**Kick-off: floor-cleaning robot for small shops**

Our customer is a service company that keeps the floors of convenience stores. It wants a compact autonomous scrubber-dryer that works while the shop is open. Shop staff will fill and empty it. The company's technicians will repair it on site.

**Volume and cost:** 2,000 a year for at least five years; works cost under €2,600.

**Size:** at most 520 mm wide over everything and 650 mm high with the top shut. It must turn on the spot in an 850 mm aisle. Two people lift it into a van, so at most 40 kg dry.

**Work:** 5 litres of clean water, with room for all of it when dirty. 2 hours on a charge at an average of 220 W; up to 0.8 m/s. Scrub a path of 230 mm or more, and clean 320 mm or more in all, including the edge along the shelves on one side. Cross door tracks 8 mm high, dry or wet.

**People:** shoppers must see from every side that it is working. They will lean on it; allow 200 N on the top. After a press on its stop button or a loss of power it must halt within 300 mm, on wet tile too. No single fault may keep a drive live after a stop. It must not drive off a downward step. IEC 63327 applies.

**Upkeep:** staff handle water and litter, and change brushes and wiping rubbers, without tools.

**Dock (exists already):** two sprung contacts 80 mm apart, 136 mm above the floor, which must still touch when the robot stands 8 mm off. The beacon is on the middle line, 150 mm up. The charger suits a 25.6 V pack and gives up to 10 A.

**Our means:** we machine, cut, fold, weld and assemble in house. Regular suppliers cover castings, forgings, plastics and rubber by all the common methods, profiles, springs, electronics, plating and painting, and catalogue drives and sensors.

---

**What the aisle leaves me**

The turning circle is the hard limit. Two driven wheels on one axle let the robot spin about a point between them, so what counts is the farthest part from that point. That will be the side brush, which has to sit at a front corner to reach the shelf edge. I put its axis 146 mm to the right and 252 mm ahead of the axle. With 82 mm tufts that makes 291 + 82 = 373 mm, a circle of 746 mm.

Length ahead of the axle is therefore dear. A disc brush of 260 mm would need 260 mm of it, and only 244 mm lie between the front caster's post and the squeegee's hanger. A 70 mm roller, 260 mm long, scrubs nearly the same width under a hood 134 mm long. It also throws litter up a ramp into a tray, so I need no separate sweeper ahead of it.

The tanks and the battery compete for the same floor. The two tanks take 262 mm of length and the pack 135 mm, against 311 mm between the splash wall and the rear panel. Side by side they would add 86 mm, and if that went forward the circle would grow to about 900 mm. So I stack them: wheels and tools under the chassis, the pack on it, then a shelf, a basin and the tanks. The electronics stand in a dry bay at the front, parted from the tanks by a steel splash wall.

**The frame**

The chassis is one flat plate of 6061 aluminium, 4.76 mm thick, laser cut. Steel of 3 mm would weigh nearly twice as much and bend more, since E·t³ is about 7,400 for the aluminium and 5,700 for the steel. The plate is also thick enough to tap M4 and M5 directly. Two hexagon posts and the four wheel shafts carry the shelf 120 mm above it. Shelf and panels are galvanised sheet of 1.52 and 1.21 mm, cut and folded. At 2,000 a year that needs no tools, and the cost aim keeps tooling money for covers, tanks and other shapes that folded sheet can't give.

**Keeping the tyres loaded**

A swing arm would be the cheaper suspension. But with a 100 mm arm pivoted at axle height, 70 N of braking at one tyre changes its load by 70 × 70/100 = 49 N, out of 116 N. So each carrier slides straight up and down on two 12 mm shafts in ball bushings, 9 mm down and 4 mm up. Two springs of 42 N and the wheel's own 32 N make the 116 N.

Hub motors of 4 N m, 8 N m peak, save a gearbox. Bristles and blades press with about 53 N together. At a friction of 0.5, with 8 N of rolling drag, the robot pushes 35 N, or 1.2 N m a wheel.

Door tracks are harder. I estimate 121 N on the front caster with a full tank. Its 63 mm wheel needs 121 × 21.0/23.5 = 108 N to climb 8 mm, and dry tyres grip with 2 × 116 × 0.6 = 139 N. The drive wheels themselves need a friction of 0.52 for that edge. On wet tile, at 0.3, they climb only about 3 mm.

**Scrubbing and drying**

The roller's hood, its ramp and the tray's channel are one aluminium extrusion, closed by two stainless end plates. Folded and welded sheet would need a jig and still lack the grooves. The deck slides on two guide rods and presses with its own 26 N. Friction of 0.5 at a radius of 35 mm asks 0.46 N m. The motor gives 0.19 N m, and a 4:1 toothed belt brings about 0.7 N m to the roller. Two gauge wheels stop the deck once it has sunk 3 mm. A 100 N self-locking actuator lifts it 25 mm.

The squeegee trails on an arm. A spring on its lift screw gives 58 N at 48 mm from the pivot, so 58 × 48/146 = 19 N at the blades. Its own weight brings that to about 27 N. It swings 15° each way, and a roller at each end guides it along shelves. Its body is moulded in glass-filled nylon, with grooves that take the blades by hand.

A 150 W fan draws air through the waste tank, which lifts the water up a 25 mm hose. That hose must stretch, because the squeegee moves under a fixed port. A blocked hose could put 13 kPa on the waste tank. On a face 238 mm square that is 740 N, so this tank is moulded in glass-filled polypropylene; whether its flat 2.5 mm walls hold is to be worked out. The clean tank bears only its water and is rotomoulded in HDPE with its handle. Both stand in a moulded basin that catches spills and drains them to the floor ahead of the squeegee.

**Covers**

White covers, black strips and crown are injection moulded in PC-ABS, 3 mm thick. Vacuum-formed skins would need bosses and trims glued on, ten thousand times over. The two white shells meet at the widest place, so each draws straight off its core. The lidar hangs upside down in a slot at the waist and sees about 230°. A range sensor looks to the rear. Lamps wrap all four corners.

**Stopping**

A spring-applied brake of 6 N m in each hub closes when current fails. Both together could hold 171 N, so grip sets the limit: 139 N on 39 kg stops the robot from 0.8 m/s in 0.09 m. On wet tile it is 0.18 m. The front cliff sensors see the floor 247 mm ahead of the front caster, which leaves about 0.08 s for sensing and brakes in the wet. Two more look back through the rear cover, and see it 265 mm behind the rear casters.

The stop button has two closed contacts, one in the plus and one in the minus of the coils. They drop two contactors in series, held by a controller and a separate supervisor.

The bumper trips at 1.5 mm of its 8 mm. With 0.08 s for switch and brakes, the remaining 6.5 mm can only stop about 0.07 m/s, dry or wet, so lidar, cameras and ultrasonic sensors must slow the robot first. The supervisor watches this on its own, by the ultrasonic sensors and wheel speed. It closes the brakes once the way ahead is down to what that speed needs on wet tile: 0.18 + 0.8 × 0.08 = 0.24 m at 0.8 m/s. Whether these sensors hear clothed legs, and ignore the shelf alongside, is to be tested.

**Building and servicing it**

Running gear and the tools' drives go on the chassis first, then the shelf with fan and lidar, side and front panels, electronics, covers, battery, basin, tanks and lid. Roller, tray, side brush and squeegee come last. The harness climbs through guarded openings in the shelf, with slack at the wheels, deck and lid. Every lead to the controller board has its own plug. With the tanks out, a service panel opens the way to fuses and board.

Staff lift the tanks out by their handles. With the right skirt pulled off its magnets, the tray draws out sideways. Two thumb screws then free the roller. The side brush pulls down off its shaft.

**Check against the memo**

- Width: met, 464 mm over the guide rollers and within 472 mm as they swing, of 520 mm.
- Turning: met, 746 mm of 850 mm. Height: met, 585 mm of 650 mm, over the stop button.
- Dry mass: met by estimate, 34 kg of 40 kg, and about 35 kg once the 25 Ah pack adds a quarter to the present one's 4.8 kg; to be weighed.
- Water: met, 5 litres clean and 5.4 litres dirty up to the level sensor.
- Running time: missed, even with a new pack. It lasts 25.6 V × 20 Ah × 0.92 / 220 W = 2.1 h, but cleaning ends at 20% charge, after 1.9 h. It needs a 25 Ah pack: 640 Wh × 0.80 / 220 W = 2.3 h, and still 2 h when age has taken 14%. Whether one fits between the two lift actuators is to be worked out: in the present one's 3.6 litres it must hold 180 Wh a litre, against 144 now. At the pump's least flow, 50 ml/min, a fill lasts 100 minutes, so staff refill sooner than they charge.
- Speed: met, 0.8 m/s at 109 rev/min, where 35 N takes 28 W of the motors' 200 W.
- Path: met, 256 mm scrubbed by the bristles, of 230 mm asked, and 356 mm with the side brush, of 320 mm. This reaches 228 mm to the right, 17 mm past the skirt, so it sweeps the shelf's edge once the guide roller, 4 mm farther out, has swung in by about 5°.
- 8 mm tracks: met dry by sum, with the tools raised and a friction of 0.6; missed wet, at about 3 mm. So the controller takes them only forwards and at 0.5 m/s, where its 39 kg carry 4.9 J and lifting the tyres' 232 N by 8 mm takes 1.9 J; the jolt and the wet crossing are to be tested. Halted against a wet track it can't climb, so before release it needs tyres that grip at 0.52 in the wet.
- Stopping in 300 mm: 0.18 m by sum on wet tile. Braking also tips load off the tyres, which is to be worked out; brake delay to be tested.
- Single faults and IEC 63327: designed for; to be tested. The release button feeds the brakes past the stop button, so I must still work out what closes them if it sticks.
- Downward steps: to be tested both ways. Backing up only over floor that it has just crossed wouldn't do, since after being pushed it knows no such floor. So two cliff sensors look down behind it and close the brakes at a step. It backs up at 0.3 m/s at most, and on wet tile, at 1.8 m/s², stops in 0.3 × 0.08 + 0.3² / (2 × 1.8) = 0.05 m of the 0.265 m that they give it.
- 200 N on the top: the lid has ribs 18 mm deep; to be tested.
- Seen from every side: to be tested in a lit shop.
- Dock: met for the contacts' places and 8 mm of error, with 22 mm heads. The beacon's receiver is on the middle line, 150 mm up; the pack's charging port must be specified for 10 A. The raised squeegee's support wheels reach about 26 mm behind those heads, so the room at the dock's foot is to be tested.
- No tools: met by the sizes, with room for fingers at the side brush to be tested. Staff can't safely tip 34 kg, so this brush comes off with the robot standing. Its hub hangs 15 mm off the floor, which leaves no room for a screw under it or for 14 mm of shaft in it. So it sits on 8 mm of shaft, and once pulled down by that it also passes under the bumper. A magnet holds it when the robot is lifted; on the floor its own tufts keep it up.
- Cost: not costed; it must be, against €2,600, before release. Untooled sheet parts, catalogue drives and one small wheel used in four places serve it.

Two more points stay open. With the tools down I estimate as little as 1 N on a rear caster, so weight must move to the rear. The swung squeegee passes the tyres by only about 3 mm at worst; the tolerances there must be added up, and the swing cut if they exceed it.

The 25 Ah pack isn't in the model below yet. Until it is, I won't release the robot.

design.py (build123d, millimetres) builds the pieces and their assembly, and ends with product, the parts list, where each made piece names the folder of its shop programs. Part 1 of 5:

FILE: design.py
"""Store floor-cleaning robot: a compact scrubber-dryer. The front faces -y; the robot's left is +x."""
import math
from functools import cache

from build123d import *

X, Y, Z = Vector(1, 0, 0), Vector(0, 1, 0), Vector(0, 0, 1)
SIDES, HANDS = (1, -1), ("left", "right")
DRAFT = 0.0175                                      # 1 degree
SHUT_LEAN = 0.053                                   # 3 degrees, where the halves of a mould shut on each other
ROOT = 1.2                                          # the radius in the mouldings' inside corners
CLEAR = {3: 3.4, 4: 4.5, 5: 5.5, 6: 6.6, 10: 11}    # clearance holes
CLINCH_HOLE, STANDOFF_HOLE, PILOT_42, PILOT_35 = 5.4, 4.2, 3.4, 2.8

# ---------------------------------------------------------------- skin
HEIGHT, WALL = 567, 3
BELT_Z = 88                                         # lower edge of the white shell; the plan's sizes hold here
FRONT_Y, HALF_WIDTH, REAR_Y = -244, 208, 252
FRONT_LEAN, SIDE_LEAN, REAR_LEAN = 0.075, 0.016, 0.01
FRONT_BOW, FRONT_CORNER, REAR_BOW, REAR_CORNER = 650, 98, 900, 70
SEAM_Y, SIDE_DRAFT = 165, 0.0115                    # the two white shells meet at the widest place
RIM_TOP, RIM_RISE, RIM_LIP, RIM_ROUND = 546, 0.17, 7, 4.5
SLOT_Z, SLOT_HEIGHT, SLOT_BACK, SLOT_ROUND = 182, 40, -95, 3.5
CAMERA_Z, DISH_Y, DISH_BLEND, PANE_SIZE, PANE_T = 437, -209, 3, (82, 28), 1.5
SCOOP_Y, SCOOP_Z, SCOOP_END, SCOOP_BLEND = -192, 378, 298, 5   # foot of the scoop's 45 degree roof; where its floor runs out
LOW_PANE, LOW_PANE_SIZE, LOW_WINDOW, RECESS_BLEND = Vector(0, SCOOP_Y - 15, SCOOP_Z + 15), (80, 20), 11, 8
LOW_LOOK = Vector(0, -1, -1).normalized()
SONAR_X, SONAR_Y, SONAR_Z, SONAR_D = 108, -235, 125, 21
DIMPLE, DIMPLE_D, DIMPLE_DEEP = (66, 416), 8, 1     # x, z: one at each side, between the two cameras
SIDE_SENSOR, SIDE_SENSOR_X = (88, 350), 200         # y, z on each black strip; the face of its pad
LAMP_Z, REAR_LAMP_Z, LAMP_TIP, REAR_LAMP_TIP = 125, 143, 154, 172
REAR_LENS_PROUD, REAR_LENS_T = 2.5, 4
GATE_FLAT = 0.6                                     # on the tip of each lens, so that the gate's stub clears the shell
CROWN_FRONT, CROWN_HALF, CROWN_REAR, CROWN_LEANS = -194, 189.5, 238, (0.125, 0.045, 0.03)
LID_SEAM_Y, LID_Z, LID_OPENING = -86, HEIGHT - WALL, (159, 217)
BUMPER_TOP, BUMPER_END, BUMPER_TRAVEL, BUMPER_FLOAT = 84, -140, 8, 3   # it gives 8 rearward and 3 to each side
SKIRT_Y = (BUMPER_END + BUMPER_TRAVEL + 1, 26)      # the side skirts carry the bumper's section on to the black strips
# The bumper's section: height, and how far it stands out ahead and at the sides.
BUMPER_ROWS = [(20, 12, 5.5), (48, 11, 5), (55, 9.5, 4.2), (60, 6.5, 3), (64, 2.5, 1), (68, 0, -0.5), (BUMPER_TOP, -1, -1.2)]
CONTROL_Y, KNOB_X, BUTTON_X = 196, 41, 110
CONTACT_X, CONTACT_Z, CONTACT_Y, CONTACT_PAD = 40, 136, 251.5, 4.5   # charging studs
SPEAKER_Z, DOCK_SENSOR_Z = 400, 150
CORD_Y, CORD_Z = 250.5, 300                         # a socket for charging it where it stands
HEM_ARCH_HALF, HEM_ARCH_TOP = 64, 102               # an arch in the rear cover's hem lets the raised squeegee's knobs swing
CLIFF_X, CLIFF_Y, CLIFF_DIP, CLIFF_HOLE = 100, -193, 45, 11   # they look ahead through the slot's roof, and see the floor 247 before the front caster
REAR_CLIFF, REAR_CLIFF_SLOT = (165, 198), (189, 24, 12)   # two more look back through slots (z, high, wide), and see it 265 behind the rear casters

# ---------------------------------------------------------------- frame
CHASSIS_Z, CHASSIS_T, POST_LENGTH, POST_D = 108, 4.76, 120, 15.875
FLOOR = CHASSIS_Z + CHASSIS_T
SHELF_Z, SHELF_T, PANEL_T, PANEL_R = FLOOR + POST_LENGTH, 1.52, 1.21, 1.5
SHELF_TOP, FRAME_TOP = SHELF_Z + SHELF_T, 549
PANEL_Y, SPLASH_Y, SIDE_PANEL_X, REAR_PANEL_Y, BAFFLE_Y = -170, -85, 182, 227, -91
HEAVY_T, HEAVY_R = 3.04, 4                          # carriers, arm and brackets
HARNESS_X, HARNESS_Y = (127, 153), (-81, -29)       # the harness's way through the shelf
GROMMET_HOLE, CHASSIS_WAY = 16, 22                  # a lead passes with its plug on, and its slit grommet follows


def pairs(*points):
    return [(s * p[0], *p[1:]) for p in points for s in SIDES]


def ring(centre, radius, angles):
    return [(centre[0] + radius * math.cos(math.radians(a)), centre[1] + radius * math.sin(math.radians(a))) for a in angles]


def grid(centre, du, dv=0):
    return [(centre[0] + a * du, centre[1] + b * dv) for b in (SIDES if dv else (0,)) for a in (SIDES if du else (0,))]


POST_X, AXLE_Y, SHAFT_SPAN = 164, 76, 76
POSTS, SHAFTS = pairs((POST_X, -72)), pairs((POST_X, AXLE_Y - SHAFT_SPAN), (POST_X, AXLE_Y + SHAFT_SPAN))   # all six carry the shelf
SHELL_BOSSES = pairs((150, 265), (150, 455))                       # x, z
REAR_WELLS = pairs((80, 275), (80, 500))                           # x, z
STRIP_WELLS = [(22, 270), (146, 270), (36, 410), (148, 385)]       # y, z
VISOR_WELLS = pairs((105, -157), (169, -101))
CROWN_WELLS = pairs((170, -20), (170, 130), (75, 215))
CAP_MAGNETS = pairs((60, -158), (130, -100))
FRONT_FEET, SPLASH_FEET = pairs((40, -158), (122, -158)), pairs((35, -74), (105, -74))
REAR_FEET, BAFFLE_FEET = pairs((50, 216)), pairs((30, -102))
SIDE_PANEL_Y, SIDE_FOOT, FRONT_HALF, FRONT_TOP = (-38, 166), (155.5, -100), 164, 466
WING_TURN, WING_LAP, WING_SCREWS = 20, 22, (280, 360, 440)   # each side panel runs on to a flange of the front panel, and carries it
HINGE_Y, HINGE_Z, HINGE_X, HINGE_FOOT, HINGE_LEAF = -100, 558, 60, (26, 39), (32, 45)
LID_OPEN = 118

# ---------------------------------------------------------------- running gear
WHEEL_D, WHEEL_WIDTH, TRACK = 140, 44, 320
DROOP, RISE = 9, 4                                  # each wheel slides straight down, so driving and braking don't change its load; 10 mm steps
SHAFT_D, BUSHING, BUSHING_FLANGE, BUSHING_EARS = 12, (21, 57), 6, 16   # linear ball bushing LMHC12: across, long
SHAFT_HOLE = 7                                      # each shaft floats 0.5 on its screws, which are tightened with the carrier run up to them
CARRIER_X, CARRIER_TOP = (130, 184), FLOOR + DROOP + (BUSHING[1] - BUSHING_FLANGE) / 2
BUSHING_TOP, SHAFT_GROOVE, SEAT_TOP = FLOOR + DROOP + BUSHING[1], (10, 1.25), SHELF_Z - 5.25
SEAT_T, WHEEL_SPRING = 3, dict(wire=1.8, outer=21, active_coils=7, free_length=68.5)   # two of 42 N and the wheel's own 32 N: 116 N on each tyre
WHEEL_SPRING_LENGTH = SEAT_TOP - SEAT_T - BUSHING_TOP
ARM_WIDTH, PIN_D, BUSH_D, BUSH_FLANGE = 56, 10, 12, 1
BRACKET_WIDTH = ARM_WIDTH - 2 * (HEAVY_T + BUSH_FLANGE + 0.3)
CASTERS, CASTER_TRAIL = [(0, -185), *pairs((82, 138))], 17
# Wheel across and wide, and height. The front one bears 121 N: a 10 mm step takes 130 N of push, and the tyres grip with 140 N on dry tile.
FRONT_CASTER, REAR_CASTER = (63, 22, 80), (50, 18, 70)
SLEEVE_D, SLEEVE_BORE, SLEEVE_FLANGE, SHORT_SLEEVE, LONG_SLEEVE = 8, 4.3, 2, 5, 11.3
BUMPER_PINS, BUMPER_POST, FIN_X, FIN_Y = pairs((24, -221), (180, -153)), 20, (44, 86), -219.5
SWITCH_X, SWITCH_Y, TONGUE_X, TONGUE_ROOT = 78, FIN_Y + BUMPER_TRAVEL + 1, 52, FIN_Y + 30
BUMPER_SPRING = dict(wire=0.8, outer=9.5, active_coils=9, free_length=40)
SKIRT_MID, DOOR_X, DOOR_LEG, DOOR_TOP = sum(SKIRT_Y) / 2, 196, 10, 87   # behind each skirt, tray and roller pass between two legs
SKIRT_PEGS, SKIRT_MAGNETS = ([(SKIRT_Y[0] + DOOR_LEG / 2, z), (SKIRT_Y[1] - DOOR_LEG / 2, z)] for z in (74, 50))
DOOR_SCREWS = grid((179, SKIRT_MID), 0, 45)
LAMP_BOARDS = [(156, -182, 48), (-156, -182, -48), (168, 203, 135), (-168, 203, -135)]   # x, y, turn
LAMP_BOARD, LAMP_HOLES, LAMP_STANDOFFS = (46, 20), 19, (12, 25)

BRUSH, BRUSH_R, TUFTS, CUP_Z, CUP_D = (-146, -176), 82, 12, 38, 38   # it sweeps dry floor, ahead of the hood
CUP_EARS, BRUSH_MOTOR_SCREWS = ring((0, 0), 30, (60, 180, 300)), ring((0, 0), 14, (0, 120, 240))
ROLLER_Y, ROLLER_D, ROLLER_HALF, END_FLOAT = -76, 70, 130, 2   # the roller floats between its stubs' shoulders
ROLLER_Z = ROLLER_D / 2
DECK_Z, DECK_T, DECK_HALF = 76, 2.28, 138
DECK_DROP, DECK_LIFT = 5, 25                        # from where the bristles just touch; let down, the deck's 26 N press them on the floor
CHEEK_X = DECK_HALF - DECK_T
HOOD_WALL, HOOD_FRONT, HOOD_BACK, HOOD_FLOOR = 2.4, ROLLER_Y - 38, 4, 11   # the housing's inside
DECK_TOP, DECK_LIFT_Y = DECK_Z + HOOD_WALL, -33
SILL, RAMP_ANGLE, LIP_Z, LIP_T = (ROLLER_Y + 40.5, 36), 65, (4.5, 27), 2   # the bristles sweep litter up the lip and the ramp, 1.3 clear of them
BEAD_Z, BEAD_UNDER, BEAD_D, BEAD_NECK = 24, 4.4, 3.2, 1.6   # the lip's bead slides into a groove of the housing
GAUGE_Z = 15                                        # two gauge wheels land when the deck has sunk 3, with the lip 1.5 off the floor
SCREW_PORTS, PORT_CORE = [(ROLLER_Y - 39.5, 22), (ROLLER_Y + 27, 72.5), (ROLLER_Y + 37.2, GAUGE_Z)], 3.3
GAUGE_WHEELS = [SCREW_PORTS[2], (ROLLER_Y + 25, GAUGE_Z)]   # the left one runs behind the belt cover, the right one ahead of the tray
GUIDE_X, GUIDE_D, GUIDE_FOOT, GUIDE_TOP, GUIDE_EARS = 100, 10, CHASSIS_Z + 0.2, 180, 15   # the guides stand over the roller
GUIDE_PLAY, GUIDE_FLOAT = 0.2, 0.5                  # each bush floats on its screws, and is tightened where its rod has led it
MOTOR, MOTOR_LONG, MOTOR_SCREWS, SPRAY_BAR, SPRAY_D = (ROLLER_Y - 78, 48), 85, 15.5, (ROLLER_Y - 44, 48), 9.525
BELT_X, BELT_WIDTH, BELT_PITCH, PULLEY_TEETH = DECK_HALF + 9, 10, 3, (48, 12)
HOUSING_D, HOUSING_EARS, COVER_R, COVER_X, COVER_EARS = 27, 20.5, 27.5, DECK_HALF + 31, [(MOTOR[0] - 33, 53), (ROLLER_Y + 12, 66)]
TRAY_Y, TRAY_Z, TRAY_WALL, TRAY_MAGNET = (SILL[0] + 2.1, HOOD_BACK - 0.3), (HOOD_FLOOR, 60.5), 1.8, (-11, 40)   # a drawer ahead of the wheels
TRAY_DRAINS = [(x, -15) for x in range(-120, 121, 30)]
ACTUATOR_EARS, LIFT_SHANKS = 21, (16, 40)           # long shoulder screws let deck and squeegee float on the floor
SQUEEGEE_Y, SQUEEGEE_R, SQUEEGEE_ARC, SQUEEGEE_TOP, SQUEEGEE_FOOT = 232, 800, 12.2, 44, 26
SQUEEGEE_END = 176
BLADE_U, BLADE_T = 14.5, 3                          # each blade's middle, ahead of and behind the arc
GUIDE_ROLLER, GUIDE_ROLLER_D, ROLLER_WIDTH = (207, 212, 13), 50, 11
SUPPORT_WHEEL, SUPPORT_D, SUPPORT_Z, SUPPORT_RESET = (78, 260), 24, 14, 3   # they land when the blades have sunk 2, and are set up in slots as these wear
KNOBS = ring((0, SQUEEGEE_Y - SQUEEGEE_R), SQUEEGEE_R, (86, 94))
SWING_Y, SWING, SWING_STOP, SWING_SPRING_Y, SWING_GAP = 172, 15, 22, 192, 4
SWING_SPRING, SWING_SPRING_LENGTH = dict(wire=1, outer=8, active_coils=7, free_length=20), 17
SWING_SEAT = 7.2                                    # the windows' ends are narrower than the spring, and keep it captive between plate and arm
PLATE_TOP = SQUEEGEE_TOP + HEAVY_T
WEB_Z = PLATE_TOP + SWING_GAP
HANGER_PIVOT, HANGER_STOP, SQUEEGEE_TILT, SQUEEGEE_LIFT_Y = (86, 70), (109, 70), (-5, 12), 134   # the blades drop 13 mm and rise 33
HANGER_SCREWS = [(0, 84), (0, 110)]
SQUEEGEE_STROKE, ROD_ENDS = (-5, 8.4), (DECK_Z + LIFT_SHANKS[0], WEB_Z + LIFT_SHANKS[1])
# A spring on the lift screw presses the arm down: 38 N as drawn, 58 N with the lift run right down, which with the squeegee's weight puts 27 N on the floor.
PRESS_SPRING, PRESS_WASHER = dict(wire=1.8, outer=15, active_coils=9, free_length=44), 1.6
PRESS_SPRING_LENGTH = LIFT_SHANKS[1] - HEAVY_T - PRESS_WASHER

# ---------------------------------------------------------------- water, air and electrics
BASIN_Z, BASIN_WALL, BASIN_KNEE, BASIN_TOP, BASIN_RIM = SHELF_TOP + 7.5, 2, 292, 325, (156, -81, 204.5)   # its rim roofs the harness
BASIN_FLOOR, TANK_FEET = BASIN_Z + BASIN_WALL, 18   # each tank stands on feet of its own, with its valve or spigots 2 off the ground
TANK_Z, TANK_WALL, TANK_HALF, TANK_PLAY, KEY_X, KEY_TOP = BASIN_FLOOR + TANK_FEET, 2.5, 119, 1.5, 70, 290
CLEAN_Y, CLEAN_HEIGHT, CLEAN_WALL, CLEAN_OUTLET, NECK_X, NECK_D = (-72, 40), 212, 3, (50, -42), 67, 56   # 5 litres
CLEAN_ARCH = 88                                     # half the span between its feet
GRIP_X, GRIP_D, GRIP_RISE = (-83, 17), 24, 43
WASTE_Y, WASTE_TOP, PIPE_TOP, LEVEL_Z, TANK_SENSOR_Z = (52, 190), 500, 470, 440, 368   # 5.4 litres to the level sensor, 5.8 to the float
WASTE_MID = sum(WASTE_Y) / 2
HANDLE_X, HANDLE_SPAN, HANDLE_HIGH = 141, 96, 40
FLOAT_REACH, FLOAT_D, FLOAT_SEAT, FLOAT_CAGE = 42, 30, 22, 56
HOSE_PORT, FAN_PORT, PORT_D, PORT_EARS, DRAIN = (0, 164), (-80, 164), 32, 29, (107, 178)
DRAIN_PIPE = (16, 20, 140)                          # bore, across, long
HOSE_BOW = 28                                       # the suction hose's slack, to the side
FAN_D, FAN_HEAD, FAN_HEIGHT, FAN_EARS, EXHAUST, EXHAUST_D = 70, 40, 72, ring((0, 0), 54, (35, 115, 205, 315)), (-41, 27), 29
EXHAUST_MOUTH = (FAN_PORT[0] + EXHAUST[0], FAN_PORT[1] + EXHAUST[1])
DIFFUSER_D, DIFFUSER_Z, DIFFUSER_RIM, DIFFUSER_POSTS = 72, 88, 7, ring((0, 0), 26, (90, 210, 330))
TANK_PADS, HATCH_PADS = pairs((102, -48), (114, 152)), pairs((102, 18), (114, 78))   # under the tanks' feet
PUMP, VALVE, FLOW_SENSOR, PUMP_EARS = (85, -125), (-40, -132), (13, -132), 21
BATTERY_HALF, BATTERY_Y, BATTERY_PLUG, BATTERY_FOOT = 110, (-20, 115), 66, 3
BATTERY_SCREWS, BATTERY_PADS, HATCH_SCREWS = pairs((65, 0), (65, 85)), pairs((88, 0), (88, 95)), pairs((122, 48), (122, 108))
HATCH_STANDOFF, HATCH_GASKET_T, HATCH_LAP = (7.1, 3), 2.4, 4.5   # the standoff, across and long, leaves the gasket 1.5
HATCH_Z = SHELF_Z + HATCH_STANDOFF[1]
HATCH_TOP = HATCH_Z + SHELF_T
SERVICE_HALF, SERVICE_Z, SERVICE_SCREWS = 158, (302, 514), pairs((150, 335), (150, 490))
LIDAR_Y, LIDAR_HALF, LIDAR_SCREWS = -190, 35, pairs((26, -208), (26, -182))
CAMERA_SIZE, CAMERA_HOLES = (90, 25, 25), (22.5, 40)
CAMERA_TAB = LOW_PANE - LOW_LOOK * (2 * WALL + CAMERA_SIZE[2])
BOARD_Z, BOARD_SIZE, BOARD_HOLES, BOARD_STANDOFF, BOARD_T, BOARD_CORNER = 498, (200, 80), [*grid((0, 0), 95, 35), (0, 0)], 8, 1.6, 2
# Each lead has a plug of its own: along the board's lower edge, its upper edge, its right end and its left end.
PLUGS = {**{name: (u, -30) for name, u in (("supply", -68), ("deck lift", -46), ("squeegee lift", -30), ("side brush", -14), ("pump", 2), ("valve", 18),
                                           ("brakes", 33), ("first contactor", 44), ("second contactor", 56), ("stop", 69), ("right side", 81))},
         **{name: (u, 30) for name, u in (("computer CAN", -78), ("driver CAN", -66), ("roller", -48), ("fan", -30), ("left bumper", -15),
                                          ("right bumper", -7.5), ("left cliff", 1.5), ("right cliff", 11), ("left sonar", 21.5), ("right sonar", 33),
                                          ("start", 41), ("release", 49.5), ("main switch", 59), ("converter", 67), ("dock", 75.5),
                                          ("flow", 85))},
         **{name: (94, v) for name, v in (("level", 20), ("tank", 10), ("left front lamp", 1), ("right front lamp", -6.5), ("left rear lamp", -14),
                                          ("right rear lamp", -21.5))},
         **{name: (-94, v) for name, v in (("pack", 23), ("left side", -4), ("logic", -18))}}
# Units on the front panel: middles (x, z), size (across, high, deep), screws from the middle, side of the panel.
UNITS = {"Navigation computer": ([(-72, 305)], (110, 100, 36), (45, 40), 1), "Wheel driver": ([(55, 305)], (130, 96, 31), (55, 38), 1),
         "Converter": ([(-92, 405)], (70, 58, 26), (25, 0), 1), "Contactor": ([(61, 405), (0, 375)], (44, 36, 36), (12, 0), 1),
         "Fuse holder": ([(96, 405)], (22, 50, 24), (0, 17), 1),
         "LED matrix": ([(0, 517)], (256, 64, 8), (112, 20), -1)}
SOCKETS, SOCKET_HEIGHT = {"Navigation computer": [*[(u, 40) for u in range(-42, 43, 14)], (-42, -45)], "Wheel driver": [(-5, 20), (-35, 15), (1, 38), (-50, 38), (-22, 38), (12, 38)],
                          "Converter": [(20, -5), (-22, -20), (8, 20)],
                          "Contactor": [(-15, 12), (15, -12), (-15, 0), (13, 12)], "Fuse holder": [(0, -18), (-5, 18), (0, -5), (5, 8), (-5, 8)]}, 5


# ================================================================ drawing aids
def rounded(plane, points):
    """A face through corner points (u, v) or (u, v, radius)."""
    with BuildSketch(plane) as shape:
        Polygon(*[p[:2] for p in points], align=None)
        for u, v, r in (p for p in points if len(p) > 2):
            fillet(shape.vertices().sort_by_distance((u, v, 0))[0], r)
    return shape.sketch.face()


def across(points, x0=-300, x1=300):
    """A side profile (y, z), extruded along x."""
    return Solid.extrude(rounded(Plane.YZ.offset(x0), points), X * (x1 - x0))


def along(points, y0, y1):
    """A front profile (x, z), extruded along y."""
    return Solid.extrude(rounded(Plane.XZ.offset(-y0), points), Y * (y1 - y0))


def upright(points, z0, z1):
    """A plan profile (x, y), extruded along z."""
    return Solid.extrude(rounded(Plane.XY.offset(z0), points), Z * (z1 - z0))


def turned(points):
    """A half section (r, z), revolved about z."""
    return Solid.revolve(rounded(Plane.XZ, points), 360, Axis.Z)


def lofted(sections):
    return Solid.make_loft([s.outer_wire() for s in sections], ruled=True)


def oblong(u0, u1, v0, v1, r=0):
    return [(u, v, r) if r else (u, v) for u, v in ((u0, v0), (u1, v0), (u1, v1), (u0, v1))]


def mirrored(points):
    """A whole outline from its half on +u."""
    return points + [(-p[0], *p[1:]) for p in reversed(points)]


def bent(points, t, r):
    """The section of a sheet that is bent along points, with its thickness on their left."""
    ways = [(Vector(b) - Vector(a)).normalized() for a, b in zip(points, points[1:])]
    near, far = [], []
    for p, a, b in zip(points, [ways[0], *ways], [*ways, ways[-1]]):
        q, turn = Vector(p) + Z.cross(a + b) * (t / (1 + a.dot(b))), a.cross(b).Z
        near.append((*p, r + t * (turn > 0)) if abs(turn) > 1e-6 else p)
        far.append((q.X, q.Y, r + t * (turn < 0)) if abs(turn) > 1e-6 else (q.X, q.Y))
    return near + far[::-1]


def block(x0, x1, y0, y1, z0, z1):
    return Solid.make_box(abs(x1 - x0), abs(y1 - y0), abs(z1 - z0), Plane((min(x0, x1), min(y0, y1), min(z0, z1))))


def tub(outline, z0, z1, slope=DRAFT):
    """A drafted, round-cornered box: outline (x0, x1, y0, y1, r) at z0, growing by slope toward z1."""
    x0, x1, y0, y1, r = outline
    return lofted([rounded(Plane.XY.offset(z), oblong(x0 - g, x1 + g, y0 - g, y1 + g, r + g)) for z, g in ((z0, 0), (z1, slope * abs(z1 - z0)))])


def rod(start, way, d, length, slope=0.0):
    """A cylinder from a point along a direction; with slope it widens as it goes."""
    plane = Plane(origin=start, z_dir=way)
    return Solid.make_cone(d / 2, d / 2 + slope * length, length, plane) if slope else Solid.make_cylinder(d / 2, length, plane)


def slot(plane, length, width, depth):
    with BuildSketch(plane) as shape:
        SlotOverall(length, width)
    return Solid.extrude(shape.sketch.face(), plane.z_dir * depth)


def girdle(plane, p, a, q, b):
    """The face that a string would enclose round two circles: radius a at p, and b at q."""
    p, q = Vector(p), Vector(q)
    way, lean = (q - p).normalized(), math.degrees(math.acos((a - b) / (q - p).length))
    left, right = way.rotate(Axis.Z, lean), way.rotate(Axis.Z, -lean)
    with BuildSketch(plane) as shape:
        with BuildLine():
            ThreePointArc(p + left * a, p - way * a, p + right * a)
            Line(p + right * a, q + right * b)
            ThreePointArc(q + right * b, q + way * b, q + left * b)
            Line(q + left * b, p + left * a)
        make_face()
    return shape.sketch.face()


def prism(sides, flats, z0, z1):
    return upright(ring((0, 0), flats / 2 / math.cos(math.pi / sides), range(0, 360, 360 // sides)), z0, z1)


def join(*shapes):
    add(list(shapes))


def cut(*shapes):
    add(list(shapes), mode=Mode.SUBTRACT)


def keep(shape):
    add(shape, mode=Mode.INTERSECT)


def holes(points, d, z0, z1):
    return [rod((x, y, z0), Z * (z1 - z0), d, abs(z1 - z0)) for x, y in points]


def holes_x(points, d, x0, x1):
    return [rod((x0, y, z), X * (x1 - x0), d, abs(x1 - x0)) for y, z in points]


def holes_y(points, d, y0, y1):
    return [rod((x, y0, z), Y * (y1 - y0), d, abs(y1 - y0)) for x, z in points]


def pilots(mouths, way, d, depth):
    """Cored holes for tapping screws, with half a degree of draft."""
    return [rod(mouth, way, d, depth, -0.009) for mouth in mouths]


def moved(points, by):
    return [(u + by[0], v + by[1]) for u, v in points]


def place(point, way=Z, x=None):
    return Location(Plane(origin=point, z_dir=way, x_dir=x))


def other_hand(piece):
    with BuildPart() as twin:
        add(piece.mirror(Plane.YZ))
    return twin.part


def round_end(solid, way, r):
    """A solid with the rim of its end face rounded."""
    with BuildPart() as piece:
        add(solid)
        fillet(piece.faces().sort_by(Axis((0, 0, 0), way))[-1].edges(), r)
    return piece.part.solid()


def join_blended(piece, *shapes, r=ROOT):
    """Joins bosses, ribs or pipes to a moulding, and rounds their roots."""
    join(*shapes)
    fillet(piece.edges(Select.NEW), r)


def well(seat, way, inset=0.0, length=30):
    """A cup that sinks a screw's head behind a cover: its outside, or with inset 2.5 its inside."""
    return rod(Vector(seat) + way * inset, way, 14 - 1.8 * inset, length + inset, DRAFT)


def add_wells(cover, seats, way, within):
    join_blended(cover, *[well(seat, way) & within for seat in seats])
    cut(*[round_end(well(seat, way, 2.5), -way, 0.8) for seat in seats])
    cut(*[rod(Vector(seat) - way, way, CLEAR[4], 5) for seat in seats])


# ================================================================ skin
def plan(z, front, half, rear, inset=0.0, draft=SIDE_DRAFT, corner=FRONT_CORNER):
    """The bowed, round-cornered outline at height z."""
    side = lambda y: half - inset + draft * (y - SEAM_Y)
    ends = []
    for tip, bow, way in ((front + inset, FRONT_BOW - inset, 1), (rear - inset, REAR_BOW - inset, -1)):
        y = tip + way * (bow - math.sqrt(bow ** 2 - side(tip) ** 2))
        ends.append([(-side(y), y), (0, tip), (side(y), y)])
    with BuildSketch(Plane.XY.offset(z)) as outline:
        with BuildLine():
            ThreePointArc(*ends[0])
            Line(ends[0][2], ends[1][2])
            ThreePointArc(*ends[1][::-1])
            Line(ends[1][0], ends[0][0])
        make_face()
        fillet(outline.vertices().sort_by(Axis.Y)[:2], corner - inset)
        fillet(outline.vertices().sort_by(Axis.Y)[-2:], REAR_CORNER - inset)
    return outline.sketch.face()


def body_plan(z, inset=0.0, draft=SIDE_DRAFT):
    h = z - BELT_Z
    return plan(z, FRONT_Y + FRONT_LEAN * h, HALF_WIDTH - SIDE_LEAN * h, REAR_Y - REAR_LEAN * h, inset, draft)


@cache
def skin(inset=0.0, draft=SIDE_DRAFT):
    """The body's leaning hull, or the room that lies inset inside it."""
    return lofted([body_plan(z, inset, draft) for z in (8, 578)])


def crown_plan(z, inset=0.0):
    front, side, rear = (lean * (HEIGHT - z) for lean in CROWN_LEANS)
    return plan(z, CROWN_FRONT - front, CROWN_HALF + side, CROWN_REAR + rear, inset, corner=FRONT_CORNER - 4)


@cache
def crown_hull(inset=0.0):
    return lofted([crown_plan(z, inset) for z in (440, LID_Z - inset)])


@cache
def crown_room():
    return round_end(crown_hull(WALL), Z, WALL / 2)


def rim(y, drop=0.0):
    return y, RIM_TOP - drop + RIM_RISE * (y - SEAM_Y)


def belt(y):
    return y, BELT_Z - 1.5 + SIDE_DRAFT * (y - FRONT_Y)


def rear_hem(y):
    return y, BELT_Z - 2.5 + SHUT_LEAN * (REAR_Y - y)


FRONT_EDGE = [(*belt(28), 42), (62, 425, 55), (SEAM_Y, 464), (SEAM_Y, 700)]
# The rear cover's hem, rim and notch lean 3 degrees for the mould's halves to shut on
REAR_EDGE = [(*rear_hem(117), 32), (129, 418, 45), (200, 452, 6), (200, 473, 6), (SEAM_Y + 0.5, 475), (SEAM_Y + 0.5, 700)]
REAR_RIM, REAR_HEM = [(y, RIM_TOP + SHUT_LEAN * (y - SEAM_Y)) for y in (330, 80)], rear_hem(330)


def lidar_slot(grow=0.0):
    half = lambda y: SLOT_HEIGHT / 2 + grow - DRAFT * (y - FRONT_Y)
    back = SLOT_BACK + grow
    return across([(-330, SLOT_Z - half(-330)), (back, SLOT_Z - half(back), 9 + grow), (back, SLOT_Z + half(back), 5 + grow),
                   (-330, SLOT_Z + half(-330))])


def lidar_notch():
    """The way for the lidar through the slot's roof and back."""
    half, back = LIDAR_HALF + 1.5, SLOT_BACK + 10
    front = LIDAR_Y - half
    return upright(mirrored([(half, front, 8), (half + SHUT_LEAN * (back - front), back)]), SLOT_Z - 16, SLOT_Z + 26)


def camera_dish(grow=0.0):
    with BuildPart() as dish:
        add(lofted([rounded(Plane.XZ.offset(-y - grow),
                            oblong(-half - grow / 3, half + grow / 3, CAMERA_Z - low - grow / 2, CAMERA_Z + high + grow / 3, r))
                    for y, half, low, high, r in ((DISH_Y, 49, 16, 16, 14), (DISH_Y - 18, 96, 26, 46, 26))]))
        fillet(dish.faces().sort_by(Axis.Y)[-1].edges(), DISH_BLEND)
    return dish.part.solid()


def scoop(grow=0.0):
    """The recess under the lower camera: a 45 degree roof, and a bowed floor that slopes out to the skin."""
    def section(out, r):
        top, low, half = SCOOP_Z + out + 0.414 * grow, SCOOP_END - 25, 62 + 0.38 * out + 0.68 * grow
        return rounded(Plane.XZ.offset(out - SCOOP_Y - grow),
                       [(-half - 0.1 * (top - low), low), (half + 0.1 * (top - low), low), (half, top, r), (-half, top, r)])
    end_y = FRONT_Y + FRONT_LEAN * (SCOOP_END - BELT_Z)
    slope = (SCOOP_Y - 3 - end_y) / (SCOOP_Z - SCOOP_END)
    floor = lofted([plan(z, end_y + slope * (z - SCOOP_END) + 1.08 * grow, HALF_WIDTH, REAR_Y) for z in (SCOOP_END - 40, SCOOP_Z + 30)])
    with BuildPart() as recess:
        add(lofted([section(-10, 3), section(48, 22)]))
        cut(floor)
        fillet(recess.faces().sort_by_distance((0, SCOOP_Y, SCOOP_END))[0].edges().sort_by(Axis.Z)[1:], SCOOP_BLEND)
    return recess.part.solid()


def lamp_leg(z, half, end, way=-1):
    """One bar of a lamp, round at its end and widening the way its shell leaves the mould."""
    grow = 120 * DRAFT * 0.6
    return across([(end, z - half, half - 0.3), (end, z + half, half - 0.3), (end + way * 120, z + half + grow), (end + way * 120, z - half - grow)],
                  140, 230)


@cache
def front_lamp():
    """The left hairpin lamp, whose bend lies toward the middle."""
    bend = along(oblong(150, 163, LAMP_Z - 6, LAMP_Z + 6), -270, -190)
    bars = lamp_leg(LAMP_Z + 5.2, 4, -146) + lamp_leg(LAMP_Z - 6.2, 3, -155) + bend
    return (bars & along(oblong(LAMP_TIP, 260, LAMP_Z - 11, LAMP_Z + 11, 10), -300, -100)).solid()


@cache
def rear_lamp():
    return (lamp_leg(REAR_LAMP_Z, 8, 182, 1) & along(oblong(REAR_LAMP_TIP, 260, REAR_LAMP_Z - 10, REAR_LAMP_Z + 10, 9), 150, 330)).solid()


@cache
def front_body(inset=0.0):
    """All that the front shell encloses; with inset, its inside."""
    with BuildPart() as body:
        add(skin(inset))
        keep(across([(-300, 20), (200, 20), rim(200, inset), rim(-300, inset)]))
        fillet(body.faces().sort_by(Axis.Z)[-1].edges().filter_by(lambda e: e.center().Y < 199), RIM_ROUND - inset)
        cut(lidar_slot(inset))
        lips = body.edges().filter_by_position(Axis.Z, SLOT_Z - 22 - inset, SLOT_Z + 22 + inset).filter_by_position(Axis.Y, -300, SLOT_BACK + 1 + inset)
        fillet([e for e in lips if e.bounding_box().size.Z < 45 and not (e.geom_type == GeomType.LINE and e.length > 300)],
               max(SLOT_ROUND - inset, WALL / 2))
        cut(camera_dish(inset))
        cut(scoop(inset))
        recess = body.edges().filter_by_position(Axis.Z, SCOOP_END - 15, CAMERA_Z + 35).filter_by_position(Axis.X, -100,
                100).filter_by_position(Axis.Y, -300, -150)
        fillet([e for e in recess if skin(inset).shell().distance_to(e @ 0.5) < 0.01], RECESS_BLEND - inset)
    return body.part.solid()


def front_outline():
    return across([belt(-300), *FRONT_EDGE, (-300, 700)])


CLIFF_LOOK = -Y.rotate(Axis.X, CLIFF_DIP)
CLIFF_EYE = Vector(0, -7, -17)
CLIFF_EYES = [Vector(x, y, SHELF_Z) + CLIFF_EYE for x, y in pairs((CLIFF_X, CLIFF_Y))]


@cache
def front_moulding():
    """One moulding, drawn forward off its core; its rear edge leaves the black side strips showing."""
    with BuildPart() as shell:
        add(front_body())
        cut(front_body(WALL))
        cut(skin(RIM_LIP) & across([rim(-300, 6), rim(220, 6), (220, 600), (-300, 600)]))
        keep(front_outline())
        cut(lidar_notch(), front_lamp(), front_lamp().mirror(Plane.YZ))
        cut(slot(Plane.XZ.offset(-DISH_Y - 8).shift_origin((0, DISH_Y + 8, CAMERA_Z)), 72, 20, 12),
            along(oblong(-35, 35, LOW_PANE.Z - LOW_WINDOW / 2, LOW_PANE.Z + LOW_WINDOW / 2, 4.5), -220, -190))
        cut(*[rod((x, DISH_Y + 4, z), -Y, DIMPLE_D - 0.5, 25, 2 * DRAFT) - skin(DIMPLE_DEEP) for x, z in pairs(DIMPLE)])
        join(*[rod((x, SONAR_Y, SONAR_Z), Y, SONAR_D + 6, 12, DRAFT) - skin(1) for x in (SONAR_X, -SONAR_X)])
        cut(*holes_y(pairs((SONAR_X, SONAR_Z)), SONAR_D, -240, -215))
        join_blended(shell, *[rod((x, PANEL_Y, z), -Y, 8, 50, DRAFT / 2 + 0.001) & skin(1.5) for x, z in SHELL_BOSSES])
        cut(*[hole & skin(2.6) for hole in pilots([(x, PANEL_Y, z) for x, z in SHELL_BOSSES], -Y, PILOT_42, 50)])
    return shell.part


def make_front_shell():
    with BuildPart() as shell:
        add(front_moulding())
        cut(*[rod(eye, CLIFF_LOOK, CLIFF_HOLE, 30) for eye in CLIFF_EYES])
    return shell.part


def rear_skin(inset=0.0):
    return skin(inset, -SIDE_DRAFT)


def hem_arch():
    section = lambda grow: mirrored([(HEM_ARCH_HALF + grow, BELT_Z - 10), (HEM_ARCH_HALF + grow, HEM_ARCH_TOP + grow, 10 + grow)])
    return lofted([rounded(Plane.XZ.offset(ahead - REAR_Y), section(SHUT_LEAN * ahead)) for ahead in (-20, 20)])


def rear_outline():
    return (across([REAR_HEM, *REAR_EDGE, (330, 700)]) & across([(80, 20), (330, 20), *REAR_RIM])) - hem_arch()


REAR_SEATS = [(x, REAR_PANEL_Y, z) for x, z in REAR_WELLS]


def make_rear_cover():
    """Wells, grilles for the fan motor's cooling air and the speaker, and pads for the charging studs, the charging socket and the dock sensor"""
    with BuildPart() as cover:
        add(rear_skin())
        cut(rear_skin(WALL))
        keep(rear_outline())
        add_wells(cover, REAR_SEATS, Y, rear_skin(1.5))
        cut(rear_lamp(), rear_lamp().mirror(Plane.YZ))
        vents = [(x, z, 70) for x in (-45, 45) for z in range(170, 220, 10)] + [(0, SPEAKER_Z + z, 44) for z in (-12, -4, 4, 12)]
        cut(*[slot(Plane.XZ.offset(-260).shift_origin((x, 260, z)), length, 4, 25) for x, z, length in vents])
        cut(*[slot(Plane((x, 250, REAR_CLIFF_SLOT[0]), x_dir=Z, z_dir=-Y), *REAR_CLIFF_SLOT[1:], 35) for x, _ in pairs(REAR_CLIFF)])
        studs, sensor = pairs((CONTACT_X, CONTACT_Z)), [(0, DOCK_SENSOR_Z)]
        join(*holes_y(studs, 22, CONTACT_Y - CONTACT_PAD, CONTACT_Y - 2), *holes_y(studs + sensor, 26, CONTACT_Y - 2, CONTACT_Y))
        join(*holes_y([(0, CORD_Z)], 26, CORD_Y - 2, CORD_Y))
        cut(*holes_y(studs, 6.2, 240, 260), *holes_y(sensor, SONAR_D, 240, 260), *holes_y([(0, CORD_Z)], 16.3, 240, 260))
        cut(*holes_y([(0, CORD_Z)], 24, 240, CORD_Y - WALL))  # a flat for its nut
    return cover.part


STRIP_INSET, STRIP_FOOT = WALL + 0.3, 22
STRIP_SEATS = [(SIDE_PANEL_X, y, z) for y, z in STRIP_WELLS]


def make_left_side_strip():
    """Lies behind the edges of both white shells, which hide its screws."""
    with BuildPart() as strip:
        add(skin(STRIP_INSET))
        cut(skin(STRIP_INSET + WALL))
        keep(across([(SKIRT_Y[1] + 3, STRIP_FOOT), (78, STRIP_FOOT, 6), (90, 29, 6), (126, 29, 8), (133, 52, 10), (160, 84, 20), (162, 405, 20),
                     (208, 438, 6), (208, 484, 6), (110, 484, 20), (20, 436, 20),
                     (6, 260, 40), (-25, 87, 4), (SKIRT_Y[1] + 3, 87, 2)], 100, 300))
        add_wells(strip, STRIP_SEATS, X, skin(STRIP_INSET + 1.5))
        join(*holes_x([SIDE_SENSOR], SONAR_D + 6, SIDE_SENSOR_X - 2, SIDE_SENSOR_X))
        cut(*holes_x([SIDE_SENSOR], SONAR_D, SIDE_SENSOR_X - 6, SIDE_SENSOR_X))
    return strip.part


def make_right_side_strip():
    return other_hand(make_left_side_strip())


def make_left_front_lens():
    with BuildPart() as lens:
        add(skin(-0.6))
        keep(front_lamp())
        cut(skin(2.2), block(0, LAMP_TIP + GATE_FLAT, FRONT_Y, 0, BELT_Z, SLOT_Z))
    return lens.part


def make_right_front_lens():
    return other_hand(make_left_front_lens())


def make_left_rear_lens():
    with BuildPart() as lens:
        add(rear_skin(-REAR_LENS_PROUD))
        keep(rear_lamp())
        cut(rear_skin(REAR_LENS_T - REAR_LENS_PROUD), block(0, REAR_LAMP_TIP + GATE_FLAT, 0, REAR_Y, BELT_Z, SLOT_Z))
    return lens.part


def make_right_rear_lens():
    return other_hand(make_left_rear_lens())


def pane(size):
    with BuildPart() as window:
        with BuildSketch():
            SlotOverall(*size)
        extrude(amount=PANE_T)
    return window.part


def make_camera_window():
    return pane(PANE_SIZE)


def make_floor_window():
    return pane(LOW_PANE_SIZE)


def under_crown():
    return across([(-330, rim(-201, 7)[1]), rim(-201, 7), rim(SEAM_Y, 7), (330, RIM_TOP - 7), (330, 380), (-330, 380)])


def crown_end(way):
    """What lies beyond the drafted end of the display window (way 1) or the crown (-1)."""
    y = lambda z: LID_SEAM_Y - way * 0.2 + way * 0.01 * (RIM_TOP - 50 - z)
    return across([(y(380), 380), (y(620), 620), (way * 400, 620), (way * 400, 380)])


VISOR_SEATS, CROWN_SEATS = ([(x, y, FRAME_TOP) for x, y in wells] for wells in (VISOR_WELLS, CROWN_WELLS))


def make_display_window():
    """The front of the black band, in smoked polycarbonate."""
    with BuildPart() as visor:
        add(crown_hull())
        cut(crown_room(), under_crown(), crown_end(1))
        cut(upright(oblong(-155, 155, -142, 0, 30), LID_Z - 5, HEIGHT), *holes(CAP_MAGNETS[:2], 9.8, LID_Z - 5, HEIGHT))
        add_wells(visor, VISOR_SEATS, Z, crown_hull(1.5))
    return visor.part


def finger_notch():
    """A finger lifts the lid here"""
    return along(mirrored([(24, LID_Z - 9, 4), (26, HEIGHT)]), LID_OPENING[1] - 5, REAR_Y)


def make_crown():
    """The rest of the black band; the lid shuts on its ledge."""
    half, back = LID_OPENING
    with BuildPart() as crown:
        add(crown_hull())
        cut(crown_room(), under_crown(), crown_end(-1))
        cut(upright(mirrored([(half, -120), (half, back, 40), (88, back, 2), (88, back - 12, 8), (62, back - 12, 8), (62, back, 2)]), LID_Z - 5,
                    HEIGHT))
        cut(finger_notch())
        add_wells(crown, CROWN_SEATS, Z, crown_hull(1.5))
    return crown.part


def top_plate(y0, y1):
    with BuildPart() as plate:
        add(lofted([crown_plan(z) for z in (LID_Z, HEIGHT)]))
        fillet(plate.faces().sort_by(Axis.Z)[-1].edges(), 2)
        keep(block(-300, 300, y0, y1, LID_Z - 1, HEIGHT + 1))
    return plate.part


def make_top_cap():
    """Stands on the steel frame with four magnets, and lifts off to bare the screws of the hinges and the display window."""
    with BuildPart() as cap:
        add(top_plate(-300, LID_SEAM_Y - 1))
        join(*[rod((x, y, FRAME_TOP), Z, 8.6, LID_Z - FRAME_TOP + 1, 0.01) for x, y in CAP_MAGNETS])
        cut(*holes(CAP_MAGNETS, 6.2, FRAME_TOP, FRAME_TOP + 3), *pilots([(x, y, FRAME_TOP) for x, y in CAP_MAGNETS], Z, 5.4, LID_Z - FRAME_TOP))
    return cap.part


LID_BOSSES, LID_BOSS_Z = pairs(*[(HINGE_X, HINGE_Y + y) for y in HINGE_LEAF]), LID_Z - 8
CONTROLS = {"Main switch": ([(-KNOB_X, CONTROL_Y)], 22), "Stop button": ([(KNOB_X, CONTROL_Y)], 22),
            "Start button": (pairs((BUTTON_X, CONTROL_Y - 4)), 16)}   # the left one starts; the right one frees the brakes while it is held


LID_RIBS, RIB_Z = (-36, 30, 100, 167), LID_Z - 18   # deep enough for a hand that leans on the lid with 200 N


def lid_rib(u):
    return [(u - 0.9, LID_Z + 1), (u - 0.6, RIB_Z), (u + 0.6, RIB_Z), (u + 0.9, LID_Z + 1)]


def make_lid():
    with BuildPart() as lid:
        add(top_plate(LID_SEAM_Y + 1, 300))
        ribs = [s * x for x in (HINGE_X - 10, HINGE_X + 10, 145) for s in SIDES]
        join(*[along(lid_rib(x), -76, LID_RIBS[-1] + 1) for x in ribs], *[across(lid_rib(y), -145, 145) for y in LID_RIBS])
        join(*[rod((x, y, LID_BOSS_Z), Z, 7, 9, DRAFT) for x, y in LID_BOSSES])
        cut(*holes(LID_BOSSES, PILOT_35, LID_BOSS_Z, LID_Z + 0.7))
        for points, d in CONTROLS.values():
            cut(*holes(points, d + 0.3, LID_Z - 1, HEIGHT + 1))
    return lid.part


def bumper_hull(inset=0.0):
    rows = [(z - inset * (1 if z in (BUMPER_ROWS[0][0], BUMPER_TOP) else 0.35), out, side) for z, out, side in BUMPER_ROWS]
    return lofted([plan(z, FRONT_Y - out, HALF_WIDTH + side, REAR_Y, inset) for z, out, side in rows])


def bumper_end():
    """Its ends lean 3 degrees for the mould's halves to shut on"""
    y = lambda z: BUMPER_END - SHUT_LEAN * (z - BUMPER_ROWS[0][0])
    return across([(y(-20), -20), (y(170), 170), (330, 170), (330, -20)])


def bumper_window(x, y):
    """At each end of the travel the pin lies in the point of a V, whose 45 degree flanks turn a push from the side into travel toward the switches."""
    r = SLEEVE_D / 2 + 0.05
    half, middle, tip = BUMPER_FLOAT + r, y - BUMPER_TRAVEL / 2, BUMPER_TRAVEL / 2 + math.sqrt(2) * r
    corners = [(0, -tip), (half, half - tip), (half, tip - half), (0, tip), (-half, tip - half), (-half, half - tip)]
    return upright([(x + u, middle + v, r) for u, v in corners], 70, 90)


def make_bumper():
    """Its top flange floats between acetal washers on four pins, so it slides, yaws and gives sideways; each fin bears on a spring and a switch.
    A hard knock goes flat through the flange into the pins and the front caster's post."""
    ledge = CASTERS[0][1] - CASTER_POST_D / 2 - BUMPER_TRAVEL - 0.3
    with BuildPart() as bumper:
        add(bumper_hull())
        cut(round_end(bumper_hull(WALL), Z, WALL / 2), bumper_end())
        lugs = [upright(oblong(-94, 94, -260, ledge, 6), 70, 90)]
        lugs += [upright(oblong(x - s * BUMPER_FLOAT, x + 40 * s, y - 19, y + 30, 3), 70, 90) for (x, y), s in zip(BUMPER_PINS[2:], SIDES)]
        cut(Solid.extrude(body_plan(BUMPER_TOP - 5, 9), Z * 8).cut(*lugs), *[bumper_window(*pin) for pin in BUMPER_PINS])
        for s in SIDES:
            x0, x1 = sorted(s * x for x in FIN_X)
            join_blended(bumper, tub((x0, x1, FIN_Y - 2.4, FIN_Y - 0.15, 0.5), FLOOR + 12, BUMPER_TOP - 1, 0.01))
            join_blended(bumper, *[tub((x - 0.5, x + 0.5, FIN_Y - 1, FIN_Y + 2.5, 0.3), FLOOR + 4, BUMPER_TOP - 1, 0.01)
                                   for x, _ in grid((s * TONGUE_X, 0), 5.9)], r=ROOT / 2)
    return bumper.part


def skirt_section(inset=0.0):
    """Across the left skirt (x, z), from its hem up."""
    flank = HALF_WIDTH + SIDE_DRAFT * (SKIRT_MID - SEAM_Y)
    return [(flank + side - inset, z) for z, _, side in BUMPER_ROWS]


def make_side_skirt():
    """Set by two pegs and held by two magnets; a finger under its hem pulls it off."""
    with BuildPart() as skirt:
        add(along(skirt_section() + skirt_section(WALL)[::-1], *SKIRT_Y))
        core = along(skirt_section(1) + [(0, BUMPER_TOP), (0, BUMPER_ROWS[0][0])], *SKIRT_Y)
        join(*[rod((DOOR_X, y, z), X, 8.8, 20, 0.01) & core for y, z in SKIRT_MAGNETS],
             *[rod((DOOR_X - 5, y, z), X, 3.5, 20, 0.03) & core for y, z in SKIRT_PEGS])
        cut(*holes_x(SKIRT_MAGNETS, 6.2, DOOR_X, DOOR_X + 3), *pilots([(DOOR_X, y, z) for y, z in SKIRT_MAGNETS], X, 5.2, 11))
    return skirt.part


# ================================================================ frame
LAMP_POSTS = [p for x, y, turn in LAMP_BOARDS for p in ring((x, y), LAMP_HOLES, (turn, turn + 180))]
SWITCH_SCREWS = [p for s in SIDES for p in grid((s * SWITCH_X, SWITCH_Y + 11), 9)]
GUIDES, ACTUATORS = pairs((GUIDE_X, ROLLER_Y)), [(0, DECK_LIFT_Y), (0, SQUEEGEE_LIFT_Y)]
GUIDE_SCREWS = [p for g in GUIDES for p in grid(g, GUIDE_EARS)]
ACTUATOR_SCREWS = [p for a in ACTUATORS for p in grid(a, ACTUATOR_EARS)]
PUMP_SCREWS = [p for middle in (PUMP, VALVE, FLOW_SENSOR) for p in grid(middle, 0, PUMP_EARS)]
BRUSH_WAY, WATER_WAY, ROLLER_LEAD_WAY, HUB_LEAD_WAYS = (BRUSH[0] + 6, BRUSH[1] + 5), (-84, -136), (-15, -152), pairs((113, 150))
CHASSIS_WAYS, LIDAR_WAY, CAMERA_WAYS = [BRUSH_WAY, WATER_WAY, ROLLER_LEAD_WAY, *HUB_LEAD_WAYS], (0, -135), pairs((66, 444))
LID_WAYS, MATRIX_WAY = pairs((14, 525)), (-112, 517)
ANTENNA, SMA_D, SMA_LONG = (-100, 446), 6.35, 9     # it stands ahead of the steel, behind the plastic shell; SMA bulkhead thread, 1/4-36
CLIFF_SCREWS = [p for middle in pairs((CLIFF_X, CLIFF_Y + 4), (REAR_CLIFF[0], REAR_CLIFF[1] - 4)) for p in grid(middle, 7)]

def make_chassis():
    z0, z1 = CHASSIS_Z - 1, FLOOR + 1
    with BuildPart() as plate:
        extrude(body_plan(CHASSIS_Z, 7.5), CHASSIS_T, dir=Z)
        for s in SIDES:
            side = lambda points: upright([(s * p[0], *p[1:]) for p in points], z0, z1)
            cut(side(oblong(CARRIER_X[0] - 4, 220, AXLE_Y - 64, AXLE_Y + 64, 5)))  # wheel well
            near, far, bay = FIN_X[0] - BUMPER_FLOAT - 2, FIN_X[1] + BUMPER_FLOAT + 1, TONGUE_X + 10.5
            gap = side([(near, -250), (near, TONGUE_ROOT, 2), (bay, TONGUE_ROOT, 2), (bay, SWITCH_Y), (far, SWITCH_Y, 2), (far, -250)])
            cut(gap - side(oblong(TONGUE_X - 2.4, TONGUE_X + 2.4, TONGUE_ROOT - 16, TONGUE_ROOT + 5, 1)))  # the tongue carries a bumper spring
        cut(upright(oblong(-24, HOSE_BOW + 18, 178, 270, 16), z0, z1))  # suction hose
        for points, d in ((POSTS, CLEAR[6]), (SHAFTS, SHAFT_HOLE), (CASTERS, CLEAR[10]), (GUIDES, 15 + 2 * GUIDE_FLOAT), (ACTUATORS, 12.4),
                          (LAMP_POSTS, STANDOFF_HOLE), (CHASSIS_WAYS, CHASSIS_WAY), ([DRAIN], DRAIN_PIPE[1] + 6), (SWITCH_SCREWS, 3),
                          ([EXHAUST_MOUTH], EXHAUST_D + 2), (moved(DIFFUSER_POSTS, EXHAUST_MOUTH), CLEAR[4]),
                          (pairs(*DOOR_SCREWS) + HANGER_SCREWS, 5),
                          (GUIDE_SCREWS + ACTUATOR_SCREWS + PUMP_SCREWS + BUMPER_PINS + moved(CUP_EARS, BRUSH), 4)):
            cut(*holes(points, d, z0, z1))
    return plate.part


def make_skirt_frame():
    """A portal under the chassis; a hole and a slot take the skirt's pegs."""
    (y0, y1), foot = SKIRT_Y, SKIRT_MAGNETS[0][1] - 8
    with BuildPart() as frame:
        add(along(bent([(DOOR_X, foot), (DOOR_X, CHASSIS_Z), (DOOR_X - 24, CHASSIS_Z)], HEAVY_T, HEAVY_R), y0 + 22, y1 - 22))
        add(across(oblong(y0, y1, foot, CHASSIS_Z - 9, 3), DOOR_X - HEAVY_T, DOOR_X))
        cut(across(oblong(y0 + DOOR_LEG, y1 - DOOR_LEG, 0, DOOR_TOP, 3)))
        cut(*holes_x(SKIRT_PEGS[:1], 4, DOOR_X - 5, DOOR_X + 1), slot(Plane((DOOR_X - 5, *SKIRT_PEGS[1]), x_dir=Y, z_dir=X), 5, 4, 6))
        cut(*holes(DOOR_SCREWS, CLEAR[5], CHASSIS_Z - 5, FLOOR))
    return frame.part


def tapped_spacer(flats, length, thread, depth):
    """Hexagon bar, so that a spanner holds it."""
    with BuildPart() as spacer:
        add(prism(6, flats, 0, length))
        cut(*holes([(0, 0)], thread, 0, depth), *holes([(0, 0)], thread, length, length - depth))
    return spacer.part


POST_THREAD, CASTER_POST_D = 18, 31.75
FRONT_CASTER_POST, CASTER_POST = (CHASSIS_Z - height for *_, height in (FRONT_CASTER, REAR_CASTER))


def make_post():
    return tapped_spacer(POST_D, POST_LENGTH, 6, POST_THREAD)


def make_caster_post():
    return tapped_spacer(CASTER_POST_D, CASTER_POST, 10, CASTER_POST / 2)


def make_front_caster_post():
    return tapped_spacer(CASTER_POST_D, FRONT_CASTER_POST, 10, FRONT_CASTER_POST)


ON_SHELF = FRONT_FEET + REAR_FEET + SPLASH_FEET
UNDER_SHELF = moved(FAN_EARS, FAN_PORT) + grid(HOSE_PORT, PORT_EARS) + BAFFLE_FEET


def battery_opening(grow=0.0):
    """Round the pack, with a bay behind it in which fingers reach its plug."""
    half, front, rear = BATTERY_HALF + 1.5 + grow, BATTERY_Y[0] - 1.5 - grow, BATTERY_Y[1] + 1.5 + grow
    near, far, end, r = BATTERY_PLUG - 24 - grow, BATTERY_PLUG + 22 + grow, rear + 53, 9 + grow
    return [(-half, front, r), (half, front, r), (half, rear, r), (far, rear, 12 - grow), (far, end, r), (near, end, r), (near, rear, 12 - grow), (-half, rear, r)]


def make_tank_shelf():
    """The battery lifts out through it."""
    z0, z1 = SHELF_Z - 1, SHELF_TOP + 1
    with BuildPart() as shelf:
        add(upright(mirrored([(60, -222, 60), (150, -192, 60), (186, -130, 60), (186, 192, 30), (130, 234, 30)]), SHELF_Z, SHELF_TOP))
        cut(*[upright(oblong(s * HARNESS_X[0], s * HARNESS_X[1], *HARNESS_Y, 6), z0, z1) for s in SIDES])
        cut(upright(battery_opening(), z0, z1))
        for points, d in ((POSTS, CLEAR[6]), (SHAFTS, SHAFT_HOLE), (ON_SHELF + UNDER_SHELF, CLINCH_HOLE), (HATCH_SCREWS, HATCH_STANDOFF[0]),
                          (LIDAR_SCREWS + CLIFF_SCREWS, CLEAR[3]), ([HOSE_PORT, FAN_PORT], PORT_D), ([CLEAN_OUTLET], 16.3),
                          ([DRAIN], DRAIN_PIPE[1] + 4), ([LIDAR_WAY], GROMMET_HOLE)):
            cut(*holes(points, d, z0, z1))
    return shelf.part


def make_battery_hatch():
    """Holds the battery down and covers its plug; four standoffs set the squeeze of its gasket."""
    x, front = HATCH_SCREWS[0]
    with BuildPart() as hatch:
        add(upright(battery_opening(HATCH_LAP), HATCH_Z, HATCH_TOP))
        add(upright(oblong(-x - 9, x + 9, front - 10, BATTERY_Y[1] + 1.5 + HATCH_LAP, 6), HATCH_Z, HATCH_TOP))
        cut(*holes(BATTERY_SCREWS, CLEAR[5], SHELF_Z, HATCH_TOP), *holes(HATCH_SCREWS, 5, SHELF_Z, HATCH_TOP))
    return hatch.part


def make_hatch_gasket():
    with BuildPart() as gasket:
        add(upright(battery_opening(HATCH_LAP), 0, HATCH_GASKET_T))
        cut(upright(battery_opening(), 0, HATCH_GASKET_T))
    return gasket.part


def unit_screws(name):
    middles, _, (du, dv), _ = UNITS[name]
    return [p for middle in middles for p in grid(middle, du, dv)]


BOARD_POSTS = moved(BOARD_HOLES, (0, BOARD_Z))
WING_ROOT, WING_WAY, WING_OUT = Vector(FRONT_HALF, PANEL_Y), Y.rotate(Axis.Z, -WING_TURN), X.rotate(Axis.Z, -WING_TURN)


def wing_seats(out):
    """The screws that join the side panels to the front panel, left first, so far outside the faces that meet."""
    return [place(Vector(s * p.X, p.Y, z), Vector(s * WING_OUT.X, WING_OUT.Y), Z)
            for s in SIDES for p in [WING_ROOT + WING_WAY * (WING_LAP / 2 + 2) + WING_OUT * out] for z in WING_SCREWS]


def make_front_panel():
    """Carries the cameras and the display ahead, and the electronics behind."""
    y0, y1 = PANEL_Y - 1, PANEL_Y + 3
    root = CAMERA_TAB.Z - (PANEL_Y - CAMERA_TAB.Y)
    with BuildPart() as panel:
        add(across(bent([(PANEL_Y + 22, FRAME_TOP), (PANEL_Y, FRAME_TOP), (PANEL_Y, SHELF_TOP), (PANEL_Y + 22, SHELF_TOP)], PANEL_T, PANEL_R), -132,
                   132))
        tip = WING_ROOT + WING_WAY * WING_LAP
        add(upright(bent([(-tip.X, tip.Y), (-FRONT_HALF, PANEL_Y), (FRONT_HALF, PANEL_Y), (tip.X, tip.Y)], PANEL_T, PANEL_R), SHELF_TOP + 12, FRONT_TOP))
        cut(*[seat * disc(CLINCH_HOLE, -3, 1) for seat in wing_seats(0)])
        cut(along(oblong(-34.5, 34.5, root - 4, 441), y0, y1), *holes_y(CAMERA_WAYS, GROMMET_HOLE, y0, y1))
        add(across(bent([(CAMERA_TAB.Y - 5, CAMERA_TAB.Z + 5), (PANEL_Y, root), (PANEL_Y, root - 8)], PANEL_T, PANEL_R), -32, 32))
        cut(*[rod(CAMERA_TAB + X * s * CAMERA_HOLES[0] + LOW_LOOK, -LOW_LOOK, CLEAR[3], 3) for s in SIDES])
        cut(*holes_y(pairs((CAMERA_HOLES[1], CAMERA_Z)) + [p for name in UNITS for p in unit_screws(name)], CLEAR[3], y0, y1))
        cut(*holes_y(SHELL_BOSSES, 5, y0, y1), *holes_y(BOARD_POSTS, STANDOFF_HOLE, y0, y1), *holes_y([MATRIX_WAY], 14, y0, y1))
        cut(*holes_y([ANTENNA], CLEAR[6], y0, y1))
        cut(*holes(FRONT_FEET, CLEAR[4], SHELF_Z, SHELF_TOP + 3), *holes(VISOR_WELLS[:2], CLINCH_HOLE, FRAME_TOP - 3, FRAME_TOP + 1))
        cut(*holes(FRONT_FEET, 10, FRAME_TOP - 3, FRAME_TOP + 1))  # ways for a driver
    return panel.part


HINGE_SCREWS = [(s * HINGE_X + x, HINGE_Y) for s in SIDES for x in HINGE_FOOT]
